Spraying contractors treat fields that are too wet, steep or small for a tractor. They need a folding spray quadcopter with a 50 litre tank, which two people bring on a pickup and have in the air within minutes. They fly it all season and mend it themselves. An arm, a blade or a worn pump part must be changed in the field with hand tools, and whatever touches the chemicals must be washed and repaired without disturbing the electronics.

It flies low over crops, in dust, sun, rain and its own chemical mist, and is hosed down daily. It holds its height over the crop, sees obstacles, and sends the pilot a view ahead and below. It is filled from either side. Drop size is set from the ground. The customers' chargers take 48.1 V packs, and their generators are sized for the power below.

The maker runs a general shop for light machinery, with machining, sheet, tube and composite work, casting, moulding, electronics and finishing, and has the usual suppliers of motors, cells, sensors, seals and hardware.

| Target | Value |
|---|---|
| Payload | 50 kg |
| Spray rate | at least 20 l/min |
| Drop size | 100 to 350 µm |
| Hover with full tank | at least 6 min |
| Power in loaded hover | 14.4 kW |
| Full thrust | at least 1.8 times take-off weight |
| Empty mass with batteries | at most 46 kg |
| Stowed footprint | at most 1.5 x 1.1 m |
| Landing with full tank | 3 g, no damage |
| Changing the batteries | under 1 min, no tools |
| Filling nozzle | 65 mm |
| Control and video range | at least 1.5 km |
| Protection | IP56 |
| Volume | 5,000 a year |

# The design

**What a full tank asks of the rotors**

The brief allows 46 kg for the empty aircraft. With the aluminium tubes and solid blades chosen below I estimate about 52 kg, still to be weighed, so I size for that. With 50 kg of liquid it weighs 102 x 9.81 = 1,000 N, or 250 N a rotor.

Hover power falls as the propeller grows. A 1.2 m propeller would need about 17 % more than a 1.4 m one, and power is already tight. A larger one needs longer arms, which then have to be stowed. I take 1,396 mm, with the motors 2,080 mm apart on the diagonal. Each motor is canted 4 degrees, which brings the left and right blade tips to just under 50 mm from each other.

At 250 N a rotor needs about 18 N m at 1,600 rpm. The bought 136 x 27 stator gives 21 N m continuously and 37 N m for seconds, for 530 N at 2,350 rpm. Two 6004 bearings carry the shaft. The hub teeters, so gusts put little bending into it.

The blades are PBT-GF30, overmoulded on a core so that the thick inner half freezes without voids. A carbon laminate would be lighter and stiffer, but 40,000 blades a year suit a mould. The price is mass, and a margin in speed: I expect flutter at about 2,750 rpm, so the speed controllers stop at 2,350 rpm, 15 % below it. Each blade pulls an estimated 7.5 kN on a 10 mm shoulder screw in two 4 mm plates of 7075: 7,500 / (2 x 10 x 4) = 94 MPa.

**Four arms that must pass each other**

Folding the arms down fails on tank and legs. Folding them flat beside the body saves width, but front and rear arms then meet at one height. So I roll the front hinges by 16 degrees. Their motors rise about 95 mm as they fold, and pass over the rear arms. Stowed, the aircraft takes 1.33 x 0.96 m.

The arms are 50 mm tube in 6061-T6. At the socket's mouth, 540 N x 699 mm = 377 N m. A 2.5 mm wall puts that at 89 MPa; 1.5 mm would give 140 MPa, too much for repeated loads. Beyond the hinge 1.5 mm is enough, at 84 MPa: 6061-T6 bears about 97 MPa for 500 million fully reversed cycles. The cable slot further out reaches about 80 MPa before its notch effect.

The hinge sees 540 x 0.511 = 276 N m. If its two stub pins took all of it, 68 mm apart, each would carry 4.1 kN, or 29 MPa on its 14 x 10 bush. The pins are short so that the cables pass between them. A half ring on the fork is the open stop, and a hinged jaw closes the ring. On the front arms the roll lets thrust push toward folding, with 276 x sin 12 = 57 N m, since the motor's cant takes 4 of the 16 degrees, or 0.84 kN at the ring. An over-centre lever set to 1.5 kN presses the jaw on with about 2.9 kN. The toggle line passes 2.1 mm beyond the lever's pin, which holds it shut with 3 N m, and a sprung catch guards it.

Socket, fork, knuckle, jaw, motor base, bell and mount are needed 20,000 times a year or more, so they are die cast in A380 with draft and even walls. Only seats, faces and holes are machined. The tubes are bonded with about 0.2 mm of adhesive a side. That joint can't be undone, so a spare arm comes with its socket, on four M6 screws and two dowels.

**A flying half and a wet half**

A tank built into the frame would save the docking parts, but every wash and pump repair would then involve the electronics. I split the machine. The platform is two extruded beams between stamped bulkheads. The module is tank, legs, pumps and spray electronics. Four dock pins carry the platform, two of them also place it, and two buckles hold it. At full thrust the wet half, taken as 62 kg, pulls 62 x 9.81 x 2.1 / 2 = 640 N on each buckle, which is rated 2 kN.

The tank is rotomoulded HDPE with 3 mm walls, since it is a closed shape of two lobes and a sump. Shrinkage moves its brass inserts, so the parts screwed to it have 7 mm holes for M5. Each leg is one 32 mm tube, whose middle arch carries the tank. In a 3 g landing half the liquid's weight puts 735 N on a span of 420 mm: 77 N m, or 74 MPa in a 1.5 mm wall.

**Dose and drops**

Diaphragm or gear pumps put valves and seals into the chemical. In a peristaltic pump only the hose is wetted, its turns measure the dose, and it stops backflow. Each pump squeezes two 16 x 11 hoses: 2 x 11 ml x 510 rpm = 11 l/min. The gear motor is rated 2.5 N m, which I take as the load, and 5 N m peak. Its drive lifts off for a hose change.

Drop size must change in flight, so I use spinning discs under the rear rotors instead of fixed nozzles. A 70 mm disc with a 0.06 N m motor holds 16,000 rpm up to 1.8 l/min. At 11 l/min the liquid takes all the torque at 0.06 / (0.183 x 0.035²) = 270 rad/s, or 2,600 rpm. Fine drops at full flow are therefore not available.

**Current, leads and hoses**

Two 13-cell packs of 20 Ah feed one board with copper busbars. Speed controllers in the frame would send three 25 mm² phase leads through each hinge. At the tips they need two 16 mm² supply wires and a thin bus cable, and the rotor cools their finned lids. Each arm has a 125 A fuse, which bears the 220 A of full thrust only for seconds. The controllers reckon its heating and, before it opens, ease all four rotors together to 94 A; loaded hover takes 72 A. Rubber discs hold the leads in the tubes, with slack at the hinge, and the 10 mm delivery hoses run through the frame and the rear arms, so changing one does open the electronics' housing, against the brief. So does changing a disc's motor, whose lead ends on a rear controller's board. Radars, cameras, antennas, radio, cells, buckles and connectors are bought.

Cooling slots in the packs would let dust and spray in to the cells, so the shells are closed, and the heads are bedded on silicone that also fills the gap round the plug and the wells over its screws. At an assumed 1 milliohm a cell, a pack makes 13 x 0.001 x 156² = 316 W in loaded hover. In 7.7 minutes that warms its 5.6 kg of cells by about 316 x 462 / 5,600 = 26 K, even if no heat leaves. The price is slower cooling after the flight. Each shell half has a 12 mm hole under a bought vent, which lets the pack breathe and is blown off by the gas of a failing cell. Glue doesn't hold on its PTFE membrane, so a PET ring carries the membrane and is stuck to the shell.

**Building and mending**

The tank gets its inserts, outlet, pumps and spray box, then rails, cross members and legs. The platform is built from the floor up, then arms, cables and motors. It is lowered on the module and buckled; covers, propellers and packs follow. To part the halves, one pulls two hoses and a plug and opens the buckles.

**Against the brief**

- Payload: not shown yet. The thrust lifts 50 kg, but the tank's 50 litres are to be confirmed by filling a moulding.
- Spray rate: 22 l/min by displacement; to be tested against the hoses' resistance.
- Drop size: missed at full flow, where the slowed discs can't make fine drops; to be tested at lower flows.
- Hover: 48.1 V x 40 Ah / 15 kW = 7.7 min to flat packs; 6 min to be tested.
- Power: missed by about 4 % at 52 kg. 4 x 18 N m x 168 rad/s / 0.85, with 0.7 kW for pumps, discs and electronics, makes an estimated 15 kW. At 46 kg it would be met.
- Thrust: met, 4 x 530 / 1,000 = 2.1 against 1.8. It draws 880 A, and each arm's 125 A fuse bears its 220 A only for seconds.
- Mass: missed by about 6 kg, with an estimated 52 kg.
- Stowed size: met, 1.33 x 0.96 m within 1.5 x 1.1 m.
- Landing: the sum above covers only the arches. The legs' sloping ends are still to be worked out, then all tested by dropping.
- Packs: they lift out past a sprung tongue and plug in blind; the minute is to be tested.
- Filling: met from either side. For the 65 mm nozzle the strainer is 88 mm wide at its mouth and 76 mm at its floor.
- Range: to be tested; the radio is rated 2 km.
- IP56: to be tested. Housings have gaskets, the packs are closed with silicone, and boards are varnished. The open motors still need sealed bearings and coated windings specified.
- Volume: moulds, dies and profiles suit it; the yearly hours for tanks and bonding are to be worked out.
- View ahead: missed. The obstacle radar hides all above the forward camera's lens, which must move clear of it. The view below, height keeping and obstacle sensing are to be tested.
- Field work: arms, blades and pump hoses come off with hand tools, an arm's leads only with the covers off; this and the set-up are to be timed. Missed for delivery hoses and disc motors, whose change opens the electronics until point 2 below is done.
- Season's use: to be tested for hose wear and for solvents' attack on silicone and PC-ABS; what fails needs another material.

One weakness stays with four rotors: the aircraft can't fly on three. So the flight board fences each flight into a field cleared of people, and stops all rotors when one fails. From the field's edge it keeps the way that the aircraft still flies in half a second of noticing and in its fall, the way it then slides, and the reach of its blades. At 7 m/s and 3 m height the first is 7 x (0.5 + 0.78) = 9 m, the second 7² / (2 x 0.5 x 9.81) = 5 m with an assumed friction of 0.5, and the third 1.7 m: together 16 m.

Still to do, and not yet in the model below; all five hold up its release:

1. Test blades for flutter and slotted tubes for fatigue; stiffer ones may weigh more. Test also whether a pack's two vents pass the gas of a failing cell, and how long a pack must cool before it is charged.
2. Lead the delivery hoses outside frame and arms, with slack at the hinges. To be worked out is a path on which they neither kink nor get caught when the arms fold past each other. Give the disc motors' leads a sealed plug at the stalk.
3. Save 6 kg, which also cures the power: dearer carbon tubes and blades first, then what a weight list shows. Tubes and blades weigh about 5.3 kg together, so at half their weight they save 2.7 kg, and the list must find the other 3.3 kg.
4. Ask the buyer whether full flow may be limited to coarse drops, since stronger disc motors would draw more power.
5. Move the forward camera clear of the obstacle radar, and specify sealed bearings and coated windings for the rotors' motors.

design.py (build123d, millimetres) builds the pieces and their assembly, and ends with product, the parts list, where each made piece names the folder of its shop programs. Its other words: bodies: what moves as one, the first standing still; joins: how the copies of a body hold; joints: a tree, each at 0 in the pose drawn; stops: copies that meet at the end of a range; springs: their two ends; cables: drawn only; order: each copy with the way it comes from, and how far; show: about six seconds of the product at work; bends: pressed aside as the other moves; limbs: a latch, tab or flap that bends as part of its piece; carries: the load of its use; yearly: how many are made in a year; spec: the ratings, loads, sizes and flows of such a product; drives: what moves each axis; tools: tool points with their payload; balances: it walks, flies, swims or balances; harnesses: wires and cables with their ends, holds and runs, cut to length. Part 1 of 5:

FILE: design.py
"""Folding spray quadcopter with a 50 litre tank. x to its right, y forward, z up."""
import functools
import math
from collections import namedtuple

from build123d import *


SIDES = (1, -1)
DRAFT, LEAST_DRAFT = 1.0, 0.6

# Axes. Stations run along an arm from its antenna boss.
ARM_Z, ARM_ANGLE, ARM_ROOT = 545, 49.5, (220, 142)
FOLD_AT, MOTOR_AT, MOTOR_CANT = 275, 786, 4
PIVOT_OFFSET, FRONT_ROLL = 16, 16  # the front hinges are rolled, so that these arms fold up over the rear ones
TEETER_Z, BLADE_PIVOT = 158, 74
FOLD_RANGE, JAW_RANGE, LEVER_RANGE, CATCH_RANGE, TEETER_RANGE, BUCKLE_RANGE = 141.5, 135, 59, 13, 10.2, 60
BLADE_RANGE = (-112, 124)  # toward the trailing and the leading edge
TOGGLE_RANGE = (-110, 37)  # from the safety catch to the lever's roof
STOWED_FOLD, STOWED_ROTOR = {1: FOLD_RANGE, -1: 128}, {1: 90, -1: 106}  # front and rear: the fold, and the hub's angle to its arm; stowed it is 1.33 x 0.96 m
STOWED_BLADE = 93
# Each arm: its quadrant, then rotor angle, teeter and the folds of both blades as parked.
ARMS = {"front right": (1, 1, 138, -10, (1, 5)), "front left": (-1, 1, 132, -5.5, (6, -1)),
        "rear left": (-1, -1, 67, 7, (-26, -10)), "rear right": (1, -1, 71.5, -10, (10, -8))}

# Centre frame; its pieces have their origin at the arms' height
BEAM_OUT, BEAM_IN, BEAM_HALF, BEAM_TOP, BEAM_WALL = 175, 103, 151, 58, 2
PORT_X, PORT_Z = (108, 169), 53
# Each beam's twist goes into the bulkheads through two fitted screws at opposite corners; the other two only clamp
FITTED_PORTS, PLAIN_PORTS = [(PORT_X[0], -PORT_Z), (PORT_X[1], PORT_Z)], [(PORT_X[0], PORT_Z), (PORT_X[1], -PORT_Z)]
PORT_SLEEVE = (6.1, 9, 3.2)  # keeps the screws' load off the bay's flange
BULKHEAD_T, FLOOR_T = 3, 1.5
FRAME_END = BEAM_HALF + BULKHEAD_T
FLOOR_END = FRAME_END - 0.3  # the floor laps under both bulkheads
DECK_SCREWS = [(s * PORT_X[0], y) for s in SIDES for y in (-115, 0, 115)]
FLANGE_AT = (BEAM_OUT - ARM_ROOT[0]) / math.cos(math.radians(ARM_ANGLE))
FLANGE_Y = ARM_ROOT[1] + FLANGE_AT * math.sin(math.radians(ARM_ANGLE))
FLANGE_T, FLANGE_SCREWS = 6, (38, 51.5)
BEAM_WINDOW = (88, 66, 14)  # cable way into each socket
RAIL_X, DOCK_Y, DOCK_D = 129.5, 70, 12
HANDLE = dict(half=90, top=72, high=75, wide=28, screw=DOCK_Y)
BUCKLE_SCREWS, BUCKLE_PIVOT, BAIL_PIVOT, BAIL_FREE = (4, -20), (12, -30), (8.5, -10), 75  # shut, the bail pulls 3 inside the lever's pivot
POWER_BOARD, POWER_SCREWS = (-75, 75, -72, 92), [(s * 36, y) for s in SIDES for y in (-65, 10, 85)]
POWER_Z, POWER_T = -47.5, 2
TERMINAL_X, TERMINAL_Y, TERMINAL_PITCH, TERMINAL_H = 60, {"pack": -45, "rear": 5, "front": 55}, 18, 12
BUSBAR, BUSBAR_Y = (96, 14, 2), (-20, 30)
RISER_Y, HOSE_X, LINK_X = -98, 88, -64  # where hoses and the module's lead pass the floor
FLOOR_PORTS = [("Hose union", HOSE_X), ("Hose union", -HOSE_X), ("Lead gland", LINK_X), ("Breather", -LINK_X)]  # frame, nose and barometer breathe through a membrane
FUSE_H = 10  # an arm's fuse stands on its plus stud, under the lug
PACK_LEADS = [(133, -15, 14), (133, -34, 14), (133, 3, 6)]  # where plus, minus and CAN of a pack pass the bulkhead, and the hole
RADIO, RADIO_Z, RADIO_SCREW = (72, 26, 16), 44, 30  # on the front bulkhead, which cools it
NOSE_LEAD = (-26, 26, -2, 20)  # window between frame and nose

# Covers and nose
COVER_WALL, GASKET_T = 2, 1.2  # gaskets are squeezed to 1
HUMP = [(59, 101, -148, 112), (83, 88, -110, 110), (118, 48, -18, 92)]  # level, half width, rear, front
HUMP_RECESS, RECESS_Z = [(72, -125, 4), (32, -30, 6)], 85
NOSE_RIM, NOSE_FLOOR, NOSE_END = 27, -30, 326
RED_COVER = [(113, 84, (72, 70), (54, 89)), (205, 93, (78, 63), (56, 81)), (222, 89.5, (70, 58), (55, 78)), (300, 73, (65, 55), (54, 66)), (NOSE_END, 67, (61, 47), (52, 56))]  # y, rim, shoulder, crown
# A cross wall in the red cover presses a foam arch on the bulkhead and on the top cover's edge, round the link radio
CROSS_WALL, FOAM_T = (FRAME_END + 2.9, FRAME_END + 4.1), 4
ARCH_OUT, ARCH_IN = [(85, NOSE_RIM + 0.8), (73.5, 64)], [(78, NOSE_RIM + 0.8), (68.5, 57.5)]  # foot and top
RED_SCREWS = [(s * x, y, top) for s in SIDES for x, y, top in ((72, 190, 61), (61, 285, 57))]
NOSE_SCREWS = [(s * x, z) for s in SIDES for x, z in ((54, 18), (50, -18))]
RADAR_AT, RADAR_D, RADAR_HALF, RADAR_SCREWS = (385, 3), 100, 86, [(s * 32, z) for s in SIDES for z in (16, -16)]
RADAR_LEAD, RADAR_LEAD_D = (16, 12), 15  # passes its plug
FLIGHT_BOARD, FLIGHT_AT, FLIGHT_SCREWS, DAMPER_T = (46, 36), (0, 216, -18), (40, 30), 2
BELLY_Y, BELLY_SCREW, CAMERA_X = 292, 17, 36  # terrain radar and cameras

# Battery bay and packs; a pack has its origin under its middle
BAY_HALF, BAY_FLANGE, BAY_REAR, BAY_TOP, BAY_PARTING, BAY_WALL = 150, 177, -324, 51, -5, 3.4
BAY_SIDE = [(-140, -100), (-170, -100, 5), (-255, -60, 30), (-360, -66), (-360, 80), (-140, 80)]
BAY_NOTCH = [(-172, 70), (-174, 18, 5), (-266, 18, 5), (-268, 70)]
PACK_X, PACK_Y, PACK_Z = 62, -236, 345
PACK_HALF, PACK_H, PACK_WALL = (56, 74), 261, 1.8
PACK_VENT = (12, 18, 238)  # hole, membrane and their height, above the cells
HEAD_Z, HEAD_TOP, HEAD_SCREW = 251, 295, (22, 255.5)
PACK_HANDLE, PACK_HANDLE_X = dict(half=72, top=64, high=48, wide=23, screw=62), 8
CONTACT_X, CONTACT_PITCH, CONTACT_SCREW, CONTACT_H = 71, 20, 21, 20
SOCKET_TOP, SOCKET_SCREWS = 18, [(s * 20, z) for s in SIDES for z in (11, -21)]  # a pack's socket hangs on the bay's side wall
CELL_POSTS = [(30, 42), (-32, -30)]  # plus and minus
PACK_FETS, PACK_PAD, PACK_PAD_GAP = [(-7, -28), (10, -28)], (7, 51, 2), 1.5  # middles of the switch's two rows

# Arm
TUBE_D, TUBE_SEAT, SLEEVE_D = 50, 50.4, 57  # drawn tube of +-0.15 leaves 0.12 to 0.28 a side for adhesive
ROOT_WALL, TUBE_WALL = 2.5, 1.5  # inner and outer tube, 89 and 84 MPa at full thrust
SOCKET_SEAT, FORK_SEAT, KNUCKLE_SEAT = (87, 22), (-84, -38), (92, 36)  # mouth and floor
SOCKET_BOX, SOCKET_END, SOCKET_WALL = (39, 44, 15), 64, 2.8
LOCK_SCREWS = (75.5, -62, 86)  # in socket, fork and knuckle; those near a mouth lie on the neutral axis
INNER_TUBE = (SOCKET_SEAT[1], FOLD_AT + FORK_SEAT[1])
OUTER_TUBE = (FOLD_AT + KNUCKLE_SEAT[1] - MOTOR_AT, 36)
VEE = [(29.3, 11, 25), (11.4, 28.9, 25)]  # fork and jaw each bear on the sleeve with two flats at 45 degrees
FORK_BOSS, EAR_Z, HINGE_D, HINGE_BUSH, LOCK_BOSS = 39, (18.6, 28.6), 14, (16, 10), SLEEVE_D / 2 + 1
CLAMP_AT, CLAMP_HALF, CLAMP_R = 68, 12, 35.5
# The toggle lies 2.2 degrees past centre. Its screw is set to 1.5 kN, which holds the lever shut with 3 N m.
JAW_PIN, CATCH_PIN, LEVER_PIN, TOGGLE_PIN, SAFETY_PIN = (-14, -42), (-14, 42), (12, 45), (-42, 36.5), (-53, 27.5)
LEVER_Z, LEVER_HALF, LUG_HALF, PIN_SEAT = 49, 15, 5, 5.97  # the seat presses on a 6 m6 pin
LEVER_UNDER = [(22, LEVER_Z), (-33, LEVER_Z, 25), (-61.5, 32, 3), (-80, 32)]
LATCH_SPRING, SPRING_FITTED = (-67, 19), 13
GUIDE_T, GUIDE_AT = 5, (40, 555, 629)  # rubber bulkheads: at the root, and on both sides of the controller's slot
GUIDE_HOLES = {"power": (0, 11, 13.8), "signal": (12, -1, 4.4), "hose": (0, -11, 10), "atomizer": (-11, 0, 5.2)}
GUIDES = {"Root cable guide": (ROOT_WALL, ("power", "signal", "hose")), "Cable guide": (TUBE_WALL, ("power", "signal", "hose")), "Tube seal": (TUBE_WALL, ("hose", "atomizer"))}

# Arm tip; origin where the motor's axis meets the tube's
MOUNT = [(-76, 55, 5), (-76, -31, 8), (-36, -60, 8), (76, -60, 5), (76, 55, 5)]
MOUNT_HALF, MOUNT_TOP, MOUNT_BOTTOM, MOUNT_END, MOUNT_GAP = 34, 54, -60, 76, 0.3
MOUNT_BOLTS, MOTOR_SCREW_R, MOUNT_FLANGE = (28, 32.5), 60, 50
TIP_SCREWS, TIP_DEPTH, TIP_PANEL = [(s * 11, -38) for s in SIDES], 41, 35
PHASE_X, PHASE_LEADS = -54, [(y, 36) for y in (-11, 0, 11)]
ESC_X, ESC_HALF, ESC_POSTS = -146, (68, 35.5), (63, 30.5)
ESC_FOOT, ESC_LIP, ESC_FLOOR, ESC_RIM, ESC_LID = 2, 16, 26, 45, 46
ESC_STEP, ESC_ROOF, ESC_HUMP, ESC_FINS = -1, 52, 63, 66  # the hump covers the capacitors
ESC_BOARD_Z, ESC_SCREWS = 42, [(-52, s * 27) for s in SIDES]
FET_X, FET_PITCH, FET_H = (7, 36), 10.4, 2.3  # rows of top-cooled transistors
PHASE_POSTS, SUPPLY_POSTS = [(21.5, 2 * k * FET_PITCH, -16 * k) for k in (-1, 0, 1)], [(-10.5, s * 23, 180 + s * 24) for s in SIDES]  # place and heading of each lug
LUG_T, PHASE_LUG, SUPPLY_LUG = 2, (10, 28), (8.4, 24)  # palm; barrel's diameter and reach
FET_TOP, THERMAL_PAD, PAD_GAP = ESC_BOARD_Z + 1.6 + FET_H, (9.5, 61, 1), 0.8
ESC_SLOT, HOSE_SLOT = (-209, -160, 16), (-150, -100, 7)  # from, to, half width
BELL_D, BELL_TOP, BELL_SPIGOT = 150, 112, 144
STATOR_D, STATOR_Z, STATOR_H, STATOR_BORE = 136, 72, 27, 52
MOTOR_BEARING, BEARING_Z = (20, 42, 12), (54, 84)  # 6004
RETAINER = (8.4, 23, 4)  # DIN 6340; it clamps the bearings' inner rings and carries the lift
YOKE_SCREWS, YOKE_BASE, YOKE_EARS, YOKE_HALF, YOKE_H, YOKE_BEVEL = (18, 13), 6, (21.6, 27.6), 41, 57, 27
BUFFER_X, BUFFER, BUFFER_CUP, BUFFER_STUD = 28, (15, 20), (16, 19, 20, 2), 4.2  # the rubber takes the hub from 8 degrees on, and its cup stops it 18 above the arm
HUB_GAP, HUB_T, HUB_CAP, BLOCK_HALF, BLOCK_BOLT, ROOT_T = 18, 4, 1.5, 20, 13, 14
# Blade sections: station from the pivot, leading and trailing edge, thickness, pitch angle, share of the thickness left at the edges
BLADE = [(8, 19, -19, 13, 0, 1), (20, 20, -20, 13, 0, 1), (34, 22, -23, 12.5, 2, 0.85), (60, 28, -35, 11, 9, 0.45), (90, 36, -53, 9.5, 14, 0.18),
         (125, 42, -67, 8.5, 16.5, 0.12), (170, 44, -66, 8, 16, 0.12), (250, 42, -59, 7.2, 13.5, 0.13), (350, 38, -51, 6.4, 10.5, 0.14),
         (450, 34, -43, 5.5, 9, 0.16), (540, 30, -36, 4.6, 8, 0.2), (590, 28, -32, 4, 7.5, 0.24), (612, 25, -30, 3.4, 7.5, 0.3), (624, 16, -27, 2.4, 7.5, 0.4)]
BLADE_CONING = (34, 1.5)  # from this station the blade rises at this angle
BLADE_EYE = 46
CORE_END, CORE_SHARE, CORE_SPAN, CORE_EYE = 350, 0.32, (0.08, 0.45), 5  # last station, share of the thickness and of the chord, thickness at the eye
STALK_D, STALK_TUBE, STALK_SCREW = 34, (-64, -274), 27
ATOMIZER_TOP, ATOMIZER_FLOOR, ATOMIZER_END, ATOMIZER_SCREW, DISC_Z, DISC_HUB = -246, -277, -334, 11, -361, 8
FEED_TUBE, FEED_BEND, FEED_ANGLE = [(-36, 0, -290), (-36, 0, -340), (-15, 0, -349)], 16, 40

# Spray module
MEMBER_Y, MEMBER_Z, MEMBER_HALF, MEMBER_SIZE = (-133, 240), 445, 142, 40
RAIL, RAIL_Z, RAIL_ENDS = (25, 20, 1.5), 475, (-152, 260)
HANGER_H, HANGER_ENDS, HANGER_BOLTS, HANGER_WASHER = 45, (-80, 160), (-30, 110), (5.3, 10, 1)
KEEPER, KEEPER_BOLTS = (49, 20, 5, 30), [(s * 8, -2.5) for s in SIDES]  # reach, root, tip, width
LEG_D, LEG_WALL, LEG_BEND = 32, 1.5, 70
ARCH_X, ARCH_Z = 228, 186
LEG = [(95, MEMBER_Y[0], MEMBER_Z), (202, MEMBER_Y[0], MEMBER_Z), (246, -366, LEG_D / 2), (246, -135, LEG_D / 2), (ARCH_X, -75, ARCH_Z),
       (ARCH_X, 125, ARCH_Z), (246, 185, LEG_D / 2), (246, 392, LEG_D / 2), (202, MEMBER_Y[1], MEMBER_Z), (95, MEMBER_Y[1], MEMBER_Z)]
TANK_WALL, TANK_TOP, TANK_BACK, TANK_SLOPE, TANK_EDGE = 3, 420, -85, 20, 20
NECK_AT, NECK_TILT, NECK_D, NECK_PITCH, NECK_MOUTH = (306, 8, 456), 18, 110, 3, 92
NECK_H, NECK_THREAD, STRAINER_SEAT = 24, 14, -1.7  # of the spin-welded neck
OUTLET_Z, OUTLET_END, OUTLET_D, OUTLET_PITCH, OUTLET_NUT = 88, -105, 44, 2, 18
STRAP_Y, STRAP_SCREW = 25, 30
TANK_SCREW_HOLE = 7  # wide for M5, since the inserts move with the tank's shrinkage
LEVEL_AT = (0, 10)
PUMP_X, PUMP_Y, PUMP_Z, PUMP_H = 55, -128, 124, 75
PUMP_TRACK, PUMP_WALL, PUMP_REAR, PUMP_LEVELS = 34, 2.5, -47, (23.5, 51.5)  # a pinched hose is 26 wide
PUMP_SCREWS, PUMP_POSTS, PUMP_MOTOR_R = [(s * 44, z) for s in SIDES for z in (35, 81)], [(23, 32), (-23, 32), (0, -41.5)], 15
HOSE_D, HOSE_BORE, ROLLER_D, ROLLER_R, ROLLER_Z = 16, 11, 16, 22, (9, 66)
BARB_D, PORT_D, PUMP_SEAT = 12.6, 12.9, (15.94, -2.5)  # hose tails, and the seat of bearing 688
HOSE_R = PUMP_TRACK - HOSE_D / 2
MANIFOLD_Y, MANIFOLD_X, SUCTION_LOOPS = -130, (20, 56), (-226, -250)
COLLECTOR_Y, COLLECTOR_TOP = -252, 79
BRACKET_Z, BRACKET_SCREW = 311, (62, -14)
BOX_Z, BOX_HALF, BOX_DEPTH, BOX_POSTS = 380, (46, 34), 24, (42, 30)
BOX_SCREWS = [(s * 53, z) for s in SIDES for z in (15, -15)]
SPRAY_BOARD, SPRAY_SCREWS, BOX_LEADS = (-38, 38, -8, 31), [(s * 33, 26) for s in SIDES], (-21, -7, 7, 21)

INNER_SPACER, OUTER_SPACER, BLADE_BUSH, ROLLER = (20.1, 25, 18), (37, 41.9, 18), (10.1, 14, HUB_GAP - 0.3), (6.1, ROLLER_D, ROLLER_Z[1] - ROLLER_Z[0])  # bore, outside, length


# ---------------------------------------------------------------- Features
CUT, KEEP = Mode.SUBTRACT, Mode.INTERSECT
X, Y, Z = Vector(1, 0, 0), Vector(0, 1, 0), Vector(0, 0, 1)
PITCH = {2.5: 0.45, 3: 0.5, 4: 0.7, 5: 0.8, 6: 1.0, 8: 1.25, 16: 1.5}
Drilled = namedtuple("Drilled", "at along d depth kind", defaults=["plain"])  # kind: plain, ream, tap (through) or blind (tapped)


def plane(axis, level=0):
    """The sketch plane across an axis. Its coordinates are (x, y) across Z, (y, z) across X and (x, z) across Y."""
    return {"Z": Plane.XY.offset(level), "X": Plane.YZ.offset(level), "Y": Plane.XZ.offset(-level)}[axis]


def rect(u0, u1, v0, v1, r=0):
    return [(u0, v0, r), (u1, v0, r), (u1, v1, r), (u0, v1, r)]


def octagon(u, v, corner, r=0):
    return both_sides([(u - corner, -v, r), (u, corner - v, r), (u, v - corner, r), (u - corner, v, r)])


def both_sides(half):
    """Half an outline, and its mirror image in the first coordinate."""
    return [*half, *((-p[0], *p[1:]) for p in reversed(half) if p[0])]


def above_and_below(half):
    """Half an outline, and its mirror image in the second coordinate."""
    return [*half, *((p[0], -p[1], *p[2:]) for p in reversed(half) if p[1])]


def corners(u, v):
    return [(a * u, b * v) for a in SIDES for b in SIDES]


def polar(r, angle):
    return r * math.cos(math.radians(angle)), r * math.sin(math.radians(angle))


def around(r, count, start=0):
    return [polar(r, start + 360 * k / count) for k in range(count)]


def sketch(outline, grow=0.0):
    """A face from a diameter, or from corners (u, v) and (u, v, radius). grow moves its sides outward."""
    if not isinstance(outline, list):
        return Face(Wire.make_circle(outline / 2 + grow))
    if sum(a[0] * b[1] - a[1] * b[0] for a, b in zip(outline, outline[1:] + outline[:1])) < 0:
        outline = outline[::-1]
    points, turns = [Vector(*p[:2]) for p in outline], []
    for k, p in enumerate(points):
        a, b = (p - points[k - 1]).normalized(), (points[(k + 1) % len(points)] - p).normalized()
        angle = math.atan2(a.cross(b).Z, a.dot(b))
        p = p + (a + b).cross(Z) * (grow / (1 + a.dot(b)))
        r = outline[k][2] if len(outline[k]) > 2 else 0
        if r:
            r = max(r + (grow if angle > 0 else -grow), 0.2)
            reach = r * abs(math.tan(angle / 2))
            turns.append([p - a * reach, p + (b - a).normalized() * (r / math.cos(angle / 2) - r), p + b * reach])
        else:
            turns.append([p])
    edges = []
    for turn, following in zip(turns, turns[1:] + turns[:1]):
        if len(turn) == 3:
            edges.append(Edge.make_three_point_arc(*turn))
        if (following[0] - turn[-1]).length > 1e-5:
            edges.append(Edge.make_line(turn[-1], following[0]))
    return Face(Wire(edges))


def pattern(solid, axis, at, mode):
    """Adds or cuts a solid at each place of the sketch plane, or each Location. Outside a builder it only gives the solids."""
    copies = [solid.moved(p if isinstance(p, Location) else Pos(plane(axis).from_local_coords(p))) for p in at]
    if BuildPart._get_context(log=False) is not None and mode != Mode.PRIVATE:
        add(copies, mode=mode)
    return copies


def blend(sections, axis="Z", at=((0, 0),), mode=Mode.ADD):
    """A ruled loft through sections (level, outline) or (level, outline, grow)."""
    wires = [plane(axis, s[0]) * sketch(*s[1:]).outer_wire() for s in sections]
    return pattern(Solid.make_loft(wires, ruled=True), axis, at, mode)


def lean(depth, draft):
    return abs(depth) * math.tan(math.radians(draft))


def pad(outline, start, end, draft=0.0, axis="Z", at=((0, 0),), mode=Mode.ADD, grow=0.0, parting=None):
    """An extrusion from one level to another. With draft it narrows from start, or both ways from the parting."""
    if not draft:
        return pattern(Solid.extrude(plane(axis, start) * sketch(outline, grow), plane(axis, end).origin - plane(axis, start).origin), axis, at, mode)
    levels = (start, end) if parting is None else (start, parting, end)
    return blend([(level, outline, grow - lean(level - levels[-2], draft)) for level in levels], axis, at, mode)


def pocket(*sizes, **options):
    return pad(*sizes, mode=CUT, **options)


def spun(profile, axis="Z", at=((0, 0),), mode=Mode.ADD):
    """A revolve of corners (radius, level)."""
    solid = Solid.revolve(Plane.XZ * sketch(profile), 360, Axis.Z)
    return pattern({"Z": solid, "X": solid.rotate(Axis.Y, 90), "Y": solid.rotate(Axis.X, -90)}[axis], axis, at, mode)


def aim(at, way):
    """The place whose z axis points this way."""
    return Location(Plane(Vector(at), z_dir=Vector(way)))


def drill(holes):
    """Cuts drilled holes. A blind thread has its tap drill three pitches deeper, and the drill's point."""
    tools = []
    for h in holes:
        profile = [(0, 0), (h.d / 2, 0), (h.d / 2, h.depth), (0, h.depth)]
        if h.kind == "blind":
            core, floor = (h.d - PITCH[h.d]) / 2, h.depth + 3 * PITCH[h.d]
            profile[3:] = [(core, h.depth), (core, floor), (0, floor + 0.6 * core)]
        tools += spun(profile, at=[aim(h.at, h.along)], mode=Mode.PRIVATE)
    add(tools, mode=CUT)


def centre_line(points, radius):
    """Straights and bends of one radius through the corners of a tube."""
    points, edges = [Vector(p) for p in points], []
    last = points[0]
    for before, p, after in zip(points, points[1:], points[2:]):
        a, b = (p - before).normalized(), (after - p).normalized()
        half = math.radians(a.get_angle(b)) / 2
        reach = radius * math.tan(half)
        if (p - a * reach - last).length > 1e-4:
            edges.append(Edge.make_line(last, p - a * reach))
        last = p + b * reach
        edges.append(Edge.make_three_point_arc(p - a * reach, p + (b - a).normalized() * (radius / math.cos(half) - radius), last))
    return Wire([*edges, Edge.make_line(last, points[-1])])


def bent_tube(points, radius, outside, bore):
    path = centre_line(points, radius)
    with BuildPart() as part:
        with BuildSketch(Plane(path @ 0, z_dir=path % 0)):
            Circle(outside / 2)
            Circle(bore / 2, mode=CUT)
        sweep(path=path)
    return part.part


LEAD_IN = 0.3


def make_bush(bore, outside, length):
    with BuildPart() as part:
        add(ring(bore, outside, length))
        chamfer(part.edges().filter_by(GeomType.CIRCLE).group_by(SortBy.RADIUS)[-1], LEAD_IN)
    return part.part


def ring(bore, outside, length):
    with BuildPart() as part:
        with BuildSketch():
            Circle(outside / 2)
            Circle(bore / 2, mode=CUT)
        extrude(amount=length)
    return part.part


# ---------------------------------------------------------------- Centre frame
DOCK_CELL = rect(RAIL_X - 8.5, RAIL_X + 8.5, BEAM_WALL - BEAM_TOP, -44.5)  # shuts the holes in the underside off from the inside
BEAM_FLANGE = [(BEAM_OUT, BEAM_TOP), (BEAM_IN, BEAM_TOP), (BEAM_IN, 47.5), (112, 47.5), (115, BEAM_TOP - BEAM_WALL), (162, BEAM_TOP - BEAM_WALL), (165, 47), (BEAM_OUT - BEAM_WALL, 45)]
BEAM_SECTION = above_and_below(BEAM_FLANGE)
BEAM_SECTION[11:11] = [(RAIL_X + 10, BEAM_WALL - BEAM_TOP), (RAIL_X + 10, -43), (RAIL_X - 10, -43), (RAIL_X - 10, BEAM_WALL - BEAM_TOP)]
DOCK_HOLES = {DOCK_Y: DOCK_D + 1, -DOCK_Y: DOCK_D + 2}  # two opposite pins locate the platform, and the other two stand free
BEAM_HOLES = [*(Drilled((BEAM_OUT, s * FLANGE_Y + y, z), -X, 6, 13, "tap") for s in SIDES for y, z in corners(*FLANGE_SCREWS)),
              *(Drilled((BEAM_OUT, y, z), -X, 4.97, 14, "ream") for y, z in corners(FLANGE_Y, FLANGE_SCREWS[1])),
              *(Drilled((x, s * BEAM_HALF, z), -Y * s, 5, 14, "blind") for x, z in PLAIN_PORTS for s in SIDES),
              *(Drilled((x, s * BEAM_HALF, z), -Y * s, *hole) for x, z in FITTED_PORTS for s in SIDES for hole in ((6, 7.7, "ream"), (5, 19, "blind"))),
              *(Drilled((x, y, s * BEAM_TOP), -Z * s, 4, 11, "tap") for x, y in DECK_SCREWS[:3] for s in SIDES),
              *(Drilled((RAIL_X, s * HANDLE["screw"], BEAM_TOP), -Z, 4.5, 3) for s in SIDES),
              *(Drilled((RAIL_X, y, -BEAM_TOP), Z, d, 3) for y, d in DOCK_HOLES.items()),
              *(Drilled((RAIL_X, s * y, -BEAM_TOP), Z, 14, 3) for s in SIDES for y in (MEMBER_Y[0], *HANGER_BOLTS)),
              *(Drilled((BEAM_OUT, 0, z), -X, 4.5, 3) for z in BUCKLE_SCREWS)]


def make_side_beam():
    wide, high, r = BEAM_WINDOW
    with BuildPart() as part:
        pad(BEAM_SECTION, -BEAM_HALF, BEAM_HALF, axis="Y")
        pocket(DOCK_CELL, -BEAM_HALF, BEAM_HALF, axis="Y")
        pocket(rect(-wide / 2, wide / 2, -high / 2, high / 2, r), BEAM_OUT - 3, BEAM_OUT, axis="X", at=[(s * FLANGE_Y, 0) for s in SIDES])
        drill(BEAM_HOLES)
    return part.part


def make_bulkhead(front):
    """Lies flat; its y is the aircraft's z."""
    with BuildPart() as part:
        with BuildSketch():
            RectangleRounded(2 * BEAM_OUT, 2 * BEAM_TOP, 2)
            for ports, d in ((FITTED_PORTS, 6.05), (PLAIN_PORTS, 5.5)):
                with Locations(both_sides(ports)):
                    Circle(d / 2, mode=CUT)
            if front:
                add(sketch(rect(*NOSE_LEAD, 6)), mode=CUT)
                with Locations(NOSE_SCREWS):
                    Circle(2.25, mode=CUT)
                with Locations(both_sides([(RADIO_SCREW, RADIO_Z)])):
                    Circle(1.7, mode=CUT)
            else:
                for x, z, d in both_sides(PACK_LEADS):
                    with Locations((x, z)):
                        Circle(d / 2, mode=CUT)
        extrude(amount=BULKHEAD_T)
    return part.part


def make_floor_plate():
    with BuildPart() as part:
        with BuildSketch():
            RectangleRounded(2 * PORT_X[0] + 12, 2 * FLOOR_END, 3)
            for places, d in ((DECK_SCREWS, 4.5), (POWER_SCREWS, 4.2), ([(x, RISER_Y) for _, x in FLOOR_PORTS], 16.2)):
                with Locations(places):
                    Circle(d / 2, mode=CUT)
        extrude(amount=FLOOR_T)
    return part.part


def tube_seat(seat, machined):
    """The bore for an arm tube, with its lead-in; as cast it has draft and stock."""
    mouth, floor = seat
    way = 1 if mouth > floor else -1
    near, far = (TUBE_SEAT / 2, TUBE_SEAT / 2) if machined else (TUBE_D / 2, TUBE_D / 2 - lean(mouth - floor, LEAST_DRAFT))
    spun([(0, floor), (far, floor), (near, mouth - way * (25.8 - near)), (25.8, mouth), (0, mouth)], "X", mode=CUT)


def lock_holes(station, radius, way=Y):
    return [Drilled(X * station + way * s * radius, -way * s, 4, 7, "tap") for s in SIDES]


FLANGE = Pos(FLANGE_AT, 0, 0) * Rot(0, 0, ARM_ANGLE)  # its x is square to the side beam
COLLAR_R = 30.5
SOCKET_HOLES = [*(Drilled((FLANGE * Pos(FLANGE_T, y, z)).position, -Vector(polar(1, ARM_ANGLE)), 6.6, 6) for y, z in corners(*FLANGE_SCREWS)), *lock_holes(LOCK_SCREWS[0], COLLAR_R),
                *(Drilled((FLANGE * Pos(0, 0, s * FLANGE_SCREWS[1])).position, Vector(polar(1, ARM_ANGLE)), 5.1, 7, "ream") for s in SIDES)]
ANTENNA_HOLES = [Drilled((0, 0, s * SOCKET_BOX[1]), Vector(-lean(1, LEAST_DRAFT), 0, -s).normalized(), 16, 7, "tap") for s in SIDES]  # M16 x 1.5


def socket_box(inset, end, mode=Mode.ADD):
    return pad(octagon(*SOCKET_BOX, 4), -125, end, LEAST_DRAFT, "X", grow=lean(125, LEAST_DRAFT) - inset, mode=mode)


def make_arm_socket(machined=True):
    mouth, floor = SOCKET_SEAT
    with BuildPart() as flange:
        pad(rect(-41.6, 41.6, -58, 58, 4), -125, -10, LEAST_DRAFT, "X")
        pad(rect(-90, 90, -70, 70), -1, FLANGE_T, axis="X", at=[FLANGE], mode=KEEP)
    with BuildPart() as rim:
        pad(octagon(*SOCKET_BOX, 4), SOCKET_END, SOCKET_END + 6, 2, "X", grow=-1.3)
        pocket(octagon(*SOCKET_BOX, 4), SOCKET_END, SOCKET_END + 6, -2, "X", grow=-3.5)
    with BuildPart() as part:
        socket_box(0, SOCKET_END)
        add(flange.part)
        for s, z, start in ((s, *rib) for s in SIDES for rib in ((26, SOCKET_END - 1), (-26, SOCKET_END - 1), (2, 24))):
            pad(rect(-1.2, 1.2, -1, 1), start, -125, -LEAST_DRAFT, "X", at=[(s * (SOCKET_BOX[0] - lean(start, LEAST_DRAFT)), z)])
        add(rim.part)
        socket_box(SOCKET_WALL, SOCKET_END - 3, CUT)
        pocket(rect(-150, 150, -70, 70), -100, 0, axis="X", at=[FLANGE])
        for ribs in (rect(-37.6, 37.6, -1.4, 1.4), rect(-1.4, 1.4, -42.5, 42.5)):
            pad(ribs, SOCKET_END - 2, floor, LEAST_DRAFT, "X")
        pad(rect(-14, 14, -2.4, 2.4), SOCKET_END - 2, -14, LEAST_DRAFT, "X", at=[(0, s * 40.6) for s in SIDES])
        pad(rect(-11, 11, -1, 1), SOCKET_END - 2, -14, axis="X", at=[(0, s * 42) for s in SIDES])
        spun([(22.5, floor - 3), (27.5, floor - 3), (28.2, SOCKET_END - 1), (COLLAR_R + 0.1, SOCKET_END - 1), (COLLAR_R - 0.2, 80, 1), (28.3, 80), (28.1, mouth), (22.8, mouth)], "X")
        tube_seat(SOCKET_SEAT, machined)
        if machined:
            drill(SOCKET_HOLES + ANTENNA_HOLES)
    return part.part


def hump(inset):
    """The top cover's hump with the scoop in its back; inset gives the room under it."""
    with BuildPart() as part:
        levels = [(HUMP[0][0] - 2 * bool(inset), *HUMP[0][1:]), *((z - inset, *rest) for z, *rest in HUMP[1:])]
        blend([(z, rect(-half, half, rear, front, 12), -0.85 * inset) for z, half, rear, front in levels])
        pocket(both_sides(HUMP_RECESS), RECESS_Z - inset, 125, -8, grow=inset)
        pocket(both_sides(HUMP_RECESS), RECESS_Z + 12 - inset, 125, -8, grow=inset + 7)
    return part.part


DECK = rect(-114, 114, -FRAME_END, FRAME_END, 4)


def make_deck_gasket():
    return make_gasket(DECK, rect(-BEAM_IN, BEAM_IN, 1 - BEAM_HALF, BEAM_HALF - 1, 2), 4.5, DECK_SCREWS)


def make_top_cover():
    with BuildPart() as part:
        pad(DECK, BEAM_TOP, BEAM_TOP + COVER_WALL)
        add(hump(0))
        add(hump(COVER_WALL), mode=CUT)
        pocket(4.5, BEAM_TOP, BEAM_TOP + COVER_WALL, at=DECK_SCREWS)
    return part.part


def red_body(inset):
    """The red cover's outside; inset gives the room under it, which is open at the rear."""
    rows = [(RED_COVER[0][0] - 20, *RED_COVER[0][1:]), *RED_COVER[1:-1], (RED_COVER[-1][0] + 1, *RED_COVER[-1][1:])]
    with BuildPart() as part:
        blend([(y, both_sides([(rim, NOSE_RIM - 4), (*shoulder, 10), (*crown, 8)]), -inset) for y, rim, shoulder, crown in rows], "Y")
        pad(rect(-120, 120, RED_COVER[0][0] - 15 * bool(inset), RED_COVER[-1][0] - inset), NOSE_RIM + 1 - 2 * bool(inset), 100, 1.5, mode=KEEP)
    return part.part


FRAME_STEP = [(90, 20), (FRAME_END + 1.5, 20), (FRAME_END + 0.3, BEAM_TOP + COVER_WALL + 1.2), (90, BEAM_TOP + COVER_WALL + 1.2)]


def make_red_cover():
    with BuildPart() as wall:
        pad(rect(-95, 95, *CROSS_WALL), NOSE_RIM + 1, 95, -LEAST_DRAFT)
        pocket(both_sides(ARCH_IN), FRAME_END, CROSS_WALL[1] + 2, axis="Y")
    with BuildPart() as room:
        add(red_body(COVER_WALL))
        add(wall.part, mode=CUT)
        pocket(6.4, NOSE_RIM - 2, 95, -LEAST_DRAFT, at=[p[:2] for p in RED_SCREWS])
    with BuildPart() as part:
        add(red_body(0))
        add(room.part, mode=CUT)
        pocket(FRAME_STEP, -120, 120, axis="X")
        for x, y, top in RED_SCREWS:
            spun([(0, NOSE_RIM), (1.45, NOSE_RIM), (1.45 - lean(top - NOSE_RIM, LEAST_DRAFT), top - 1), (0, top - 1)], at=[(x, y)], mode=CUT)
    return part.part


def make_arch_gasket():
    """Lies flat; its y is the aircraft's z."""
    with BuildPart() as part:
        pad(both_sides(ARCH_OUT), 0, FOAM_T)
        pocket(both_sides(ARCH_IN), 0, FOAM_T)
    return part.part


NOSE_FLANGE = both_sides([(87.5, FRAME_END), (91.5, 205, 20), (66.5, NOSE_END)])  # it lies under the red cover's whole rim


def nose_body(inset, mode=Mode.ADD):
    """Its end walls are square outside, for bulkhead and radar, and have their draft inside."""
    low = 0.35 * inset
    return blend([(NOSE_FLOOR + inset, both_sides([(60, FRAME_END + low, 5), (50, NOSE_END - low, 5)]), -inset),
                  (NOSE_RIM, both_sides([(66, FRAME_END, 5), (53, NOSE_END, 5)]), -inset)], mode=mode)


def make_nose_shell():
    posts = [(x, FLIGHT_AT[1] + y) for x, y in corners(*FLIGHT_SCREWS)]
    with BuildPart() as part:
        nose_body(0)
        pad(NOSE_FLANGE, NOSE_RIM - 2.5, NOSE_RIM)
        nose_body(COVER_WALL, CUT)
        pad(6.5, FLIGHT_AT[2] - DAMPER_T, NOSE_FLOOR + 1, -DRAFT, at=posts)
        pocket(2.3, FLIGHT_AT[2], NOSE_FLOOR + 1.5, at=posts)
        pocket(3.4, NOSE_FLOOR, NOSE_FLOOR + 3, at=[(x, BELLY_Y + s * BELLY_SCREW) for x in (-CAMERA_X, 0, CAMERA_X) for s in SIDES])
        pocket(3.9, NOSE_RIM - 3, NOSE_RIM, at=[p[:2] for p in RED_SCREWS])
        pocket(11, NOSE_FLOOR, NOSE_FLOOR + 3, at=[(x, BELLY_Y) for x in (-CAMERA_X, 0, CAMERA_X)])
        pocket(4.5, FRAME_END, FRAME_END + 4, axis="Y", at=NOSE_SCREWS)
        pocket(rect(*NOSE_LEAD, 6), FRAME_END, FRAME_END + 4, axis="Y")
        pocket(4.5, NOSE_END - 4, NOSE_END, axis="Y", at=RADAR_SCREWS)
        pocket(RADAR_LEAD_D, NOSE_END - 4, NOSE_END, axis="Y", at=[RADAR_LEAD])
    return part.part


def make_nose_gasket():
    return make_gasket(NOSE_FLANGE, both_sides([(63, FRAME_END + 4, 4), (50, NOSE_END - 4, 4)]), 4, [p[:2] for p in RED_SCREWS])


def handle_body(inset, half, top, high, wide, mode=Mode.ADD, **_):
    w = wide / 2
    return blend([(0, rect(-w, w, -half, half, 5), -inset), (0.72 * high - 0.4 * inset, rect(0.7 - w, w - 0.7, 2 - half, half - 2, 5), -inset),
                  (high - inset, rect(2 - w, w - 2, -top, top, 5), -inset)], mode=mode)


def handle_window(screw, high, **_):
    return both_sides([(screw - 7, -1), (screw - 11, high - 16, 10)])


def make_handle(sizes):
    """A bow that is hollow from below, with a screw boss in each leg."""
    bosses = [(0, s * sizes["screw"]) for s in SIDES]
    with BuildPart() as room:
        handle_body(2.2, **sizes)
        pocket(7.6, 0, sizes["high"], -LEAST_DRAFT, at=bosses)
    with BuildPart() as part:
        handle_body(0, **sizes)
        add(room.part, mode=CUT)
        pocket(handle_window(**sizes), -20, 20, axis="X")
        spun([(0, 0), (1.7, 0), (1.53, 16), (2.3, 16), (2.3 + lean(sizes["high"] - 16, LEAST_DRAFT), sizes["high"]), (0, sizes["high"])], at=bosses, mode=CUT)
    return part.part


BAY_RECESS = 6  # finger room behind the loop
BAY_PLAN = both_sides([(44, BAY_REAR + BAY_RECESS), (50, BAY_REAR), (BAY_HALF, BAY_REAR, 22), (BAY_HALF, -120, 22)])
BAY_ROOM = both_sides([(45.4, BAY_REAR + BAY_RECESS + BAY_WALL), (51.4, BAY_REAR + BAY_WALL), (BAY_HALF - BAY_WALL, BAY_REAR + BAY_WALL, 19), (BAY_HALF - BAY_WALL, -FRAME_END - 3, 2)])
BAY_LEADS = rect(-10, 10, -42, 9, 9)
BAY_LOOP = both_sides([(42, -352, 6), (57, BAY_REAR + 1.5), (53, BAY_REAR + 1.5), (40, -348.2, 3)])
LATCH_ROOT, LATCH_RANGE = -3, 2.5
BAY_SLIT = both_sides([(0.8, LATCH_ROOT - 1), (1.7, 70)])
LATCH_X, LATCH_HALF, LATCH_Z = 70, 10.5, PACK_Z + HEAD_Z + 3.6 - ARM_Z
LEDGE_Y, HOOK_ANGLE = 81.5, 10  # ledge and barbs are undercut, so a pull on the pack draws them together
BARB_Y, BARBS = PACK_Y - LEDGE_Y + 1.9, [(s * LATCH_X + t * 5, 0) for s, t in corners(1, 1)]
BARB_UNDER = [(BARB_Y, LATCH_Z), (BAY_REAR + 2, LATCH_Z + lean(BARB_Y - BAY_REAR - 2, HOOK_ANGLE))]
LABEL_AT, LABEL_SCREWS, LABEL_Y = both_sides([(105, -12)]), (16, 39), BAY_REAR - 0.4
LABEL = rect(-21, 21, -44, 44, 3)
BAY_FRONT_NOTCH = both_sides([(138, BAY_TOP), (139, 70)])
BAY_HOLES = [Drilled((s * BAY_HALF, PACK_Y + y, z), -X * s, 4.2, 4) for s in SIDES for y, z in SOCKET_SCREWS]


def make_battery_bay(machined=True):
    low, packs = -100, [s * PACK_X for s in SIDES]
    upright = dict(draft=LEAST_DRAFT, parting=BAY_PARTING)
    with BuildPart() as barbs:
        blend([(z, rect(-half, half, BAY_REAR + 2, y)) for z, half, y in ((LATCH_Z, 1.5, BARB_Y), (LATCH_Z + 2, 1.5, BARB_Y - 0.1), (67, 1.3, BAY_REAR + 3))], at=BARBS)
        pocket([*BARB_UNDER, (BAY_REAR + 2, LATCH_Z)], -BAY_HALF, BAY_HALF, axis="X")
    with BuildPart() as part:
        pad(BAY_PLAN, low, BAY_TOP, **upright)
        pad(rect(-BAY_FLANGE, BAY_FLANGE, -FRAME_END - 3.6, -140), -62, 60, **upright)
        pocket(BAY_ROOM, low, 61, -LEAST_DRAFT, parting=BAY_PARTING)
        pocket(rect(-180, 180, -FRAME_END, -110), low, 70)
        # Partition and guide ribs
        pad(rect(-1.5, 1.5, BAY_REAR + BAY_RECESS + 1, -FRAME_END - 1), -50, BAY_TOP, **upright)
        pad(rect(-6, 6, -1.3, 1.3), -45, BAY_TOP, at=[(0, PACK_Y + s * 30) for s in SIDES], **upright)
        for x, wall in ((PACK_X - 23, BAY_REAR + BAY_RECESS), (PACK_X + 23, BAY_REAR)):
            pad(rect(-1.3, 1.3, wall + 1, PACK_Y - PACK_HALF[1] - 0.2), -45, BAY_TOP, at=both_sides([(x, 0)]), **upright)
        pad(rect(-1.3, 1.3, PACK_Y + PACK_HALF[1] + 0.2, -FRAME_END - 1), -45, BAY_TOP, at=[(x + s * 23, 0) for x in packs for s in SIDES], **upright)
        pad(rect(-14.5, 14.5, -1.3, 1.3), -45, SOCKET_TOP - 1, at=both_sides([(PACK_X + CONTACT_X, PACK_Y - 34)]), **upright)
        pad(BAY_SIDE, -180, 180, axis="X", mode=KEEP)
        pocket(BAY_NOTCH, 140, 160, axis="X", at=[Pos(), Pos(-300, 0, 0)])
        pocket(BAY_FRONT_NOTCH, -FRAME_END - 4, -FRAME_END, axis="Y")
        pad(BAY_LOOP, BAY_TOP - 14, BAY_TOP, DRAFT)
        pad(LABEL, BAY_REAR + 1, LABEL_Y, axis="Y", at=LABEL_AT)
        pocket(1.8, LABEL_Y, BAY_REAR + 4, axis="Y", at=[(x + u, z + v) for x, z in LABEL_AT for u, v in corners(*LABEL_SCREWS)])
        # Latch tongues
        latches = [(s * LATCH_X, 0) for s in SIDES]
        pad(rect(-LATCH_HALF, LATCH_HALF, BAY_REAR + 0.7, BAY_REAR + 2.75), BAY_TOP, 68, LEAST_DRAFT, at=latches)
        pocket(rect(-LATCH_HALF, LATCH_HALF, LATCH_ROOT - 1, 70), BAY_REAR - 1, BAY_REAR + 1, axis="Y", at=latches)
        blend([(BAY_PARTING, rect(-1.5, 1.5, BAY_REAR + 1.5, BAY_REAR + 3.6)), (LATCH_Z + 2, rect(-1.5, 1.5, BAY_REAR + 1.5, BAY_REAR + 4.3))], at=BARBS)
        add(barbs.part)
        pocket(BAY_SLIT, BAY_REAR - 1, BAY_REAR + 4, axis="Y", at=[(x + s * LATCH_HALF, 0) for x, _ in latches for s in SIDES])
        pocket(PORT_SLEEVE[1] + 0.1, -FRAME_END - 4, -FRAME_END, axis="Y", at=corners(PORT_X[1], PORT_Z))
        pocket(11, -FRAME_END - 3.2, -FRAME_END, axis="Y", at=corners(PORT_X[0], PORT_Z))
        pocket(BAY_LEADS, -FRAME_END - 3.2, -FRAME_END, axis="Y", at=both_sides([(PACK_LEADS[0][0], 0)]))
        if machined:
            drill(BAY_HOLES)
    return part.part


def make_label_plate():
    with BuildPart() as part:
        with BuildSketch():
            add(sketch(LABEL))
            with Locations(corners(*LABEL_SCREWS)):
                Circle(1.25, mode=CUT)
        extrude(amount=0.5)
    return part.part


def make_board(outline, holes, thickness=1.6):
    """A bare circuit board; holes: diameter and places."""
    with BuildPart() as part:
        with BuildSketch():
            add(sketch(outline))
            for d, places in holes:
                with Locations(places):
                    Circle(d / 2, mode=CUT)
        extrude(amount=thickness)
    return part.part


PLUG_SCREWS = [(CONTACT_X, s * CONTACT_SCREW) for s in SIDES]
STUDS = [(s * TERMINAL_X, y + t * TERMINAL_PITCH / 2) for s, t in corners(1, 1) for y in TERMINAL_Y.values()]
SPRAY_PORTS, SOCKET_PEG, FEED_PORT, FEED_PEG = 1, 4.32, 6, 7.3  # Micro-Fit 3.0 and Mini-Fit Jr. headers, and their pegs
BALANCE_Y = 26  # of the cells' balance lead
BOARDS = {"power": (rect(*POWER_BOARD, 3), [(3.2, POWER_SCREWS), (6, STUDS)], POWER_T),
          "flight": (rect(-FLIGHT_BOARD[0], FLIGHT_BOARD[0], -FLIGHT_BOARD[1], FLIGHT_BOARD[1], 3), [(3.2, corners(*FLIGHT_SCREWS))], 1.6),
          "speed": (above_and_below([(57, 32, 2), (-57, 32, 2), (-57, 21, 1), (-64.5, 21, 2)]), [(3.2, ESC_SCREWS), (5.3, [p[:2] for p in PHASE_POSTS + SUPPLY_POSTS])], 1.6),
          "spray": (rect(*SPRAY_BOARD, 2), [(3.2, SPRAY_SCREWS), (3, [(x, SPRAY_PORTS - SOCKET_PEG) for x in BOX_LEADS[:3]]), (3, [(BOX_LEADS[3] + s * 4.2, FEED_PORT - FEED_PEG) for s in SIDES])], 1.6),
          "pack": (above_and_below([(80, 25, 2), (54, 25, 2), (54, 56, 3), (-48, 56, 3)]), [(3.2, PLUG_SCREWS), (5.3, CELL_POSTS), (6, [(CONTACT_X, s * CONTACT_PITCH / 2) for s in SIDES])], 1.6)}


def make_strip(length, width, thickness):
    with BuildPart() as part:
        with BuildSketch():
            RectangleRounded(length, width, 2)
        extrude(amount=thickness)
    return part.part


# ---------------------------------------------------------------- Battery
PACK_OUTLINE = rect(-PACK_HALF[0], PACK_HALF[0], 0, PACK_H, 4)
PACK_MOUTH = both_sides([(40, -1), (39, 54, 5)])
HEAD_PLAN = above_and_below([(83.5, 28.5, 3), (58.4, 28.5, 1), (58.4, 76.4, 3), (-58.4, 76.4, 3)])
HEAD_HOLES = [Drilled((x, s * 77, HEAD_SCREW[1]), -Y * s, 3.2, 4) for x, s in corners(HEAD_SCREW[0], 1)]


def pack_body(inset, mode=Mode.ADD):
    deep = PACK_HALF[1]
    return blend([(0, PACK_OUTLINE, -inset), (deep - 3 - 0.4 * inset, PACK_OUTLINE, -inset - lean(deep, LEAST_DRAFT)),
                  (deep - inset, rect(4 - PACK_HALF[0], PACK_HALF[0] - 4, 4, PACK_H - 1, 3), -inset)], "Y", mode=mode)


def make_battery_shell():
    """One of two like halves, closed but for the hole under its vent membrane."""
    bosses = both_sides([HEAD_SCREW])
    with BuildPart() as part:
        pack_body(0)
        pack_body(PACK_WALL, CUT)
        pad(6.8, PACK_HALF[1] - 1, PACK_HALF[1] - 10, DRAFT, "Y", at=bosses)
        pocket(2.3, PACK_HALF[1] - 8.5, PACK_HALF[1], axis="Y", at=bosses)
        pocket(PACK_MOUTH, PACK_H - 4, PACK_H + 1)
        pocket(PACK_VENT[0], 70, 75, axis="Y", at=[(0, PACK_VENT[2])])
    return part.part


def head_body(inset, mode=Mode.ADD):
    return pad(HEAD_PLAN, HEAD_Z, HEAD_TOP - inset, LEAST_DRAFT, grow=-inset, mode=mode)


def head_slope(inset):
    """What is taken off above the contact pod."""
    return [(59 - inset, HEAD_TOP + 1), (59.3 - inset, HEAD_TOP - 6 - 0.6 * inset), (90, HEAD_TOP - 24 - 1.2 * inset), (90, HEAD_TOP + 1)]


@functools.cache
def head_form(inset):
    with BuildPart() as part:
        head_body(inset)
        pocket(head_slope(inset), -40, 40, axis="Y")
    return part.part


PLUG_SEAT = PACK_H + 4

def make_battery_head(machined=True):
    with BuildPart() as bosses:  # the plug is screwed to them, so the handle pushes and pulls it
        pad(rect(-5, 5, -5.8, 5.8, 3), PACK_H + 1.6, HEAD_TOP, -LEAST_DRAFT, at=PLUG_SCREWS)
        add(head_form(1), mode=KEEP)
    with BuildPart() as part:
        add(head_form(0))
        pad(both_sides([(LEDGE_Y, HEAD_Z), (LEDGE_Y - 0.05, HEAD_Z + 3.6), (76, HEAD_Z + 3.6 - lean(LEDGE_Y - 76, HOOK_ANGLE))]), -9, 9, axis="X", at=[Pos(LATCH_X - PACK_X, 0, 0)])
        add(head_form(2), mode=CUT)
        add(bosses.part)
        spun([(0, PACK_H), (1.7, PACK_H), (1.7, PLUG_SEAT), (3, PLUG_SEAT), (3.4, HEAD_TOP), (0, HEAD_TOP)], at=PLUG_SCREWS, mode=CUT)
        pocket(SINK_WINDOW, HEAD_TOP - 3, HEAD_TOP)
        pocket(4.5, HEAD_TOP - 3, HEAD_TOP, at=[(PACK_HANDLE_X, s * PACK_HANDLE["screw"]) for s in SIDES])
        pocket(rect(34, 42, -7, 7, 2), HEAD_TOP - 3, HEAD_TOP)
        if machined:
            drill(HEAD_HOLES)
    return part.part


SINK_WINDOW = rect(-47, 14, -47, 47, 4)
SINK_PLATE, SINK_UNDER = rect(-51, 18, -56, 51, 5), HEAD_TOP - 4


def make_pack_heat_sink():
    """Sealed into the head's window from inside. Its two bars take the switch's 16 W, which warm it by under 40 K in a flight."""
    with BuildPart() as part:
        pad(SINK_PLATE, SINK_UNDER, HEAD_TOP - 2, 2)
        pad(SINK_WINDOW, HEAD_TOP - 2, HEAD_TOP - 1, 2, grow=-0.3)
        pad(rect(-45, 12, -0.9, 0.9), HEAD_TOP - 1, HEAD_TOP + 4, 3, at=[(0, 6.2 * k) for k in range(-7, 8)])
        pad(rect(-10, 10, -36, 36, 9), HEAD_TOP - 1, HEAD_TOP + 1.5, 3)
        pad(rect(-3.5, 3.5, -26, 26, 1), PACK_H + 1.6 + FET_H + PACK_PAD_GAP, SINK_UNDER, -DRAFT, at=PACK_FETS)
    return part.part


def make_corner_bumper():
    """Sits on a corner at the origin; the case lies toward +x, +y and +z."""
    with BuildPart() as part:
        with Locations((-2, -2, -2)):
            Box(26, 26, 26, align=Align.MIN)
        chamfer([e for e in part.edges() if sum(v < -1.9 for v in e.center()) == 2], 2)
        Box(30, 30, 30, align=Align.MIN, mode=CUT)
        split(bisect_by=Plane((11, 11, 11), z_dir=(-1, -1, -1)))
    return part.part


# ---------------------------------------------------------------- Arm and fold
def tube_holes(station, turn=0):
    return [Drilled((station, *polar(TUBE_D / 2, a + turn)), -Vector(0, *polar(1, a + turn)), 4.2, 4) for a in (0, 180)]


def inner_tube_holes(roll):
    """The fork's screws clock the hinge."""
    return tube_holes(LOCK_SCREWS[0]) + tube_holes(FOLD_AT + LOCK_SCREWS[1], 90 + roll)


def outer_tube_holes(hand, front):
    """The knuckle's screws clock the tube, and so give the motor its cant."""
    keys = [Drilled((0, s * TUBE_D / 2, 0), -Y * s, 6.1, 3) for s in SIDES]
    return [*tube_holes(FOLD_AT + LOCK_SCREWS[2] - MOTOR_AT, hand * (front * FRONT_ROLL - MOTOR_CANT)), *keys, Drilled((0, 0, -TUBE_D / 2), Z, 16, 5)]


def make_inner_tube(roll=0):
    with BuildPart() as part:
        pad(TUBE_D, *INNER_TUBE, axis="X")
        pocket(TUBE_D - 2 * ROOT_WALL, *INNER_TUBE, axis="X")
        drill(inner_tube_holes(roll))
    return part.part


def slot(start, end, half):
    return rect(start, end, -half, half, half - 0.5)


def make_outer_tube(hand, front=False):
    with BuildPart() as part:
        pad(TUBE_D, *OUTER_TUBE, axis="X")
        pocket(TUBE_D - 2 * TUBE_WALL, *OUTER_TUBE, axis="X")
        pocket(slot(*ESC_SLOT), 15, 30)
        if not front:
            pocket(slot(*HOSE_SLOT), -30, -15)
        drill(outer_tube_holes(hand, front))
    return part.part


def make_cable_guide(wall, uses):
    with BuildPart() as part:
        with BuildSketch():
            Circle(TUBE_D / 2 - wall + 0.5)
            for u, v, d in map(GUIDE_HOLES.get, uses):
                with Locations((u, v)):
                    Circle(d / 2, mode=CUT)
        extrude(amount=GUIDE_T)
    return part.part


FORK_HOLES = [Drilled((0, PIVOT_OFFSET, FORK_BOSS), -Z, HINGE_BUSH[0], 2 * FORK_BOSS + 1, "ream"), *lock_holes(LOCK_SCREWS[1], LOCK_BOSS, Z),
              *(Drilled((CLAMP_AT + CLAMP_HALF, *pin), -X, PIN_SEAT, 2 * CLAMP_HALF + 1, "ream") for pin in (JAW_PIN, CATCH_PIN))]
FORK_TOOTH = above_and_below([(-32, 0.6), (-41, 4.6), (-41.2, 0)])  # either flank is square to the pull of the safety catch, so one fork serves both hands
FORK_ROOM = above_and_below([*((-y, *rest) for y, *rest in VEE), (70, 29.75)])
LUG_GUSSET = [(10, 3.1, 19.5), (22.5, 2.9, 18), (46, 2.5, 6.5)]  # level, half thickness and reach: each lug is braced down to the ring's ribs


def make_hinge_fork(machined=True):
    """The fold's inner half: sleeve, a channel that is open to +y, and the fixed half of the clamp ring. The sleeve's bead stops the folded arm."""
    pivot, lugs = [(0, PIVOT_OFFSET)], [(CLAMP_AT + s * (LUG_HALF + 3.2), JAW_PIN[0]) for s in SIDES]
    with BuildPart() as ring_ribs:
        for s in SIDES:
            spun([(30, CLAMP_AT + s * 4), (38.5, CLAMP_AT + s * 5.5), (38.5, CLAMP_AT + s * 7.5), (30, CLAMP_AT + s * 9)], "X")
        pad(rect(40, 100, -50, -22.5), -22, 22, mode=KEEP)
    with BuildPart() as half_ring:
        spun([(0, CLAMP_AT - CLAMP_HALF - 0.5), (CLAMP_R, CLAMP_AT - CLAMP_HALF + 0.3, 1), (CLAMP_R, CLAMP_AT + CLAMP_HALF + 1), (0, CLAMP_AT + CLAMP_HALF + 1)], "X")
        pad(rect(40, CLAMP_AT + CLAMP_HALF, -50, -0.5), -40, 40, LEAST_DRAFT, parting=0, mode=KEEP)
        add(ring_ribs.part)
    with BuildPart() as tooth:
        pad(FORK_TOOTH, CLAMP_AT - 4, CLAMP_AT + 4, axis="X")
        pad(rect(-3.3, 3.3, -50, 0), -6, 6, 2, at=[(CLAMP_AT, 0)], parting=0, mode=KEEP)
    with BuildPart() as part:
        pad(above_and_below([(40, 33.5), (-14, 33.5, 4), (-32, 15, 4), (-32.4, 0)]), -44, 60, axis="X")
        pad([(-40, -40), (58, -40), (58, -1), (3, 37, 22), (-40, 13, 3)], -34, 34, DRAFT, parting=0, mode=KEEP)
        spun([(0, FORK_SEAT[0]), (26.3, FORK_SEAT[0]), (SLEEVE_D / 2, FORK_SEAT[0] + 1), (SLEEVE_D / 2, -48), (31, -39), (26, -34), (0, -34)], "X")
        add([half_ring.part, tooth.part])
        for s in SIDES:
            pad(28, s * 30, s * FORK_BOSS, 5, at=pivot)
            pad(9, s * 27, s * LOCK_BOSS, 5, at=[(LOCK_SCREWS[1], 0)])
            blend([(s * 33, rect(10, 34, -1.5, 1.5)), (s * 38, rect(10, 14, -1, 1))], at=[Pos(*pivot[0]) * Rot(0, 0, a) for a in (-15, -50, -130, -165)])
            pad(rect(-30, 54, -12.2, -9.8), s * 33, s * 34.8, 5)
            pad(rect(-3.2, 3.2, -7.5, 7.5, 1.5), s * 22, s * LEVER_Z, DRAFT, at=lugs)
            blend([(s * level, rect(-half, half, -reach, 0)) for level, half, reach in LUG_GUSSET], at=lugs)
        pocket(FORK_ROOM, -34, 90, axis="X")
        pocket(44, -39, -34, DRAFT, "X")
        tube_seat(FORK_SEAT, machined)
        pocket(11.5, -40, 40, -DRAFT, at=pivot, parting=0)
        if machined:
            drill(FORK_HOLES)
    return part.part


KNUCKLE_HOLES = [*(Drilled((0, PIVOT_OFFSET, s * EAR_Z[1]), -Z * s, HINGE_D, 11, "ream") for s in SIDES), *lock_holes(LOCK_SCREWS[2], COLLAR_R)]
KNUCKLE_GAP = above_and_below([(36, EAR_Z[0] - 0.1), (-60, EAR_Z[0] + 0.9)])


def make_hinge_knuckle(machined=True):
    mouth, floor = KNUCKLE_SEAT
    r = SLEEVE_D / 2
    with BuildPart() as part:
        pad([(35, -20), (35, 20), (-14, 34, 12), (-14, 4, 12)], -30, 30, DRAFT, parting=0)
        pad(rect(-28, 70, -EAR_Z[1], EAR_Z[1], r), -20, 40, axis="X", mode=KEEP)
        pocket(KNUCKLE_GAP, -40, 40, axis="Y")
        spun([(21, floor - 4), (r, floor - 4, 1), (r, 81.5), (30, 82.5), (30, 85), (29, 86), (30, 87), (30, mouth - 2), (26.3, mouth), (21.8, mouth)], "X")
        for s in SIDES:
            pad(9, s * 27, s * COLLAR_R, axis="Y", at=[(LOCK_SCREWS[2], 0)])
        tube_seat(KNUCKLE_SEAT, machined)
        if machined:
            drill(KNUCKLE_HOLES)
    return part.part
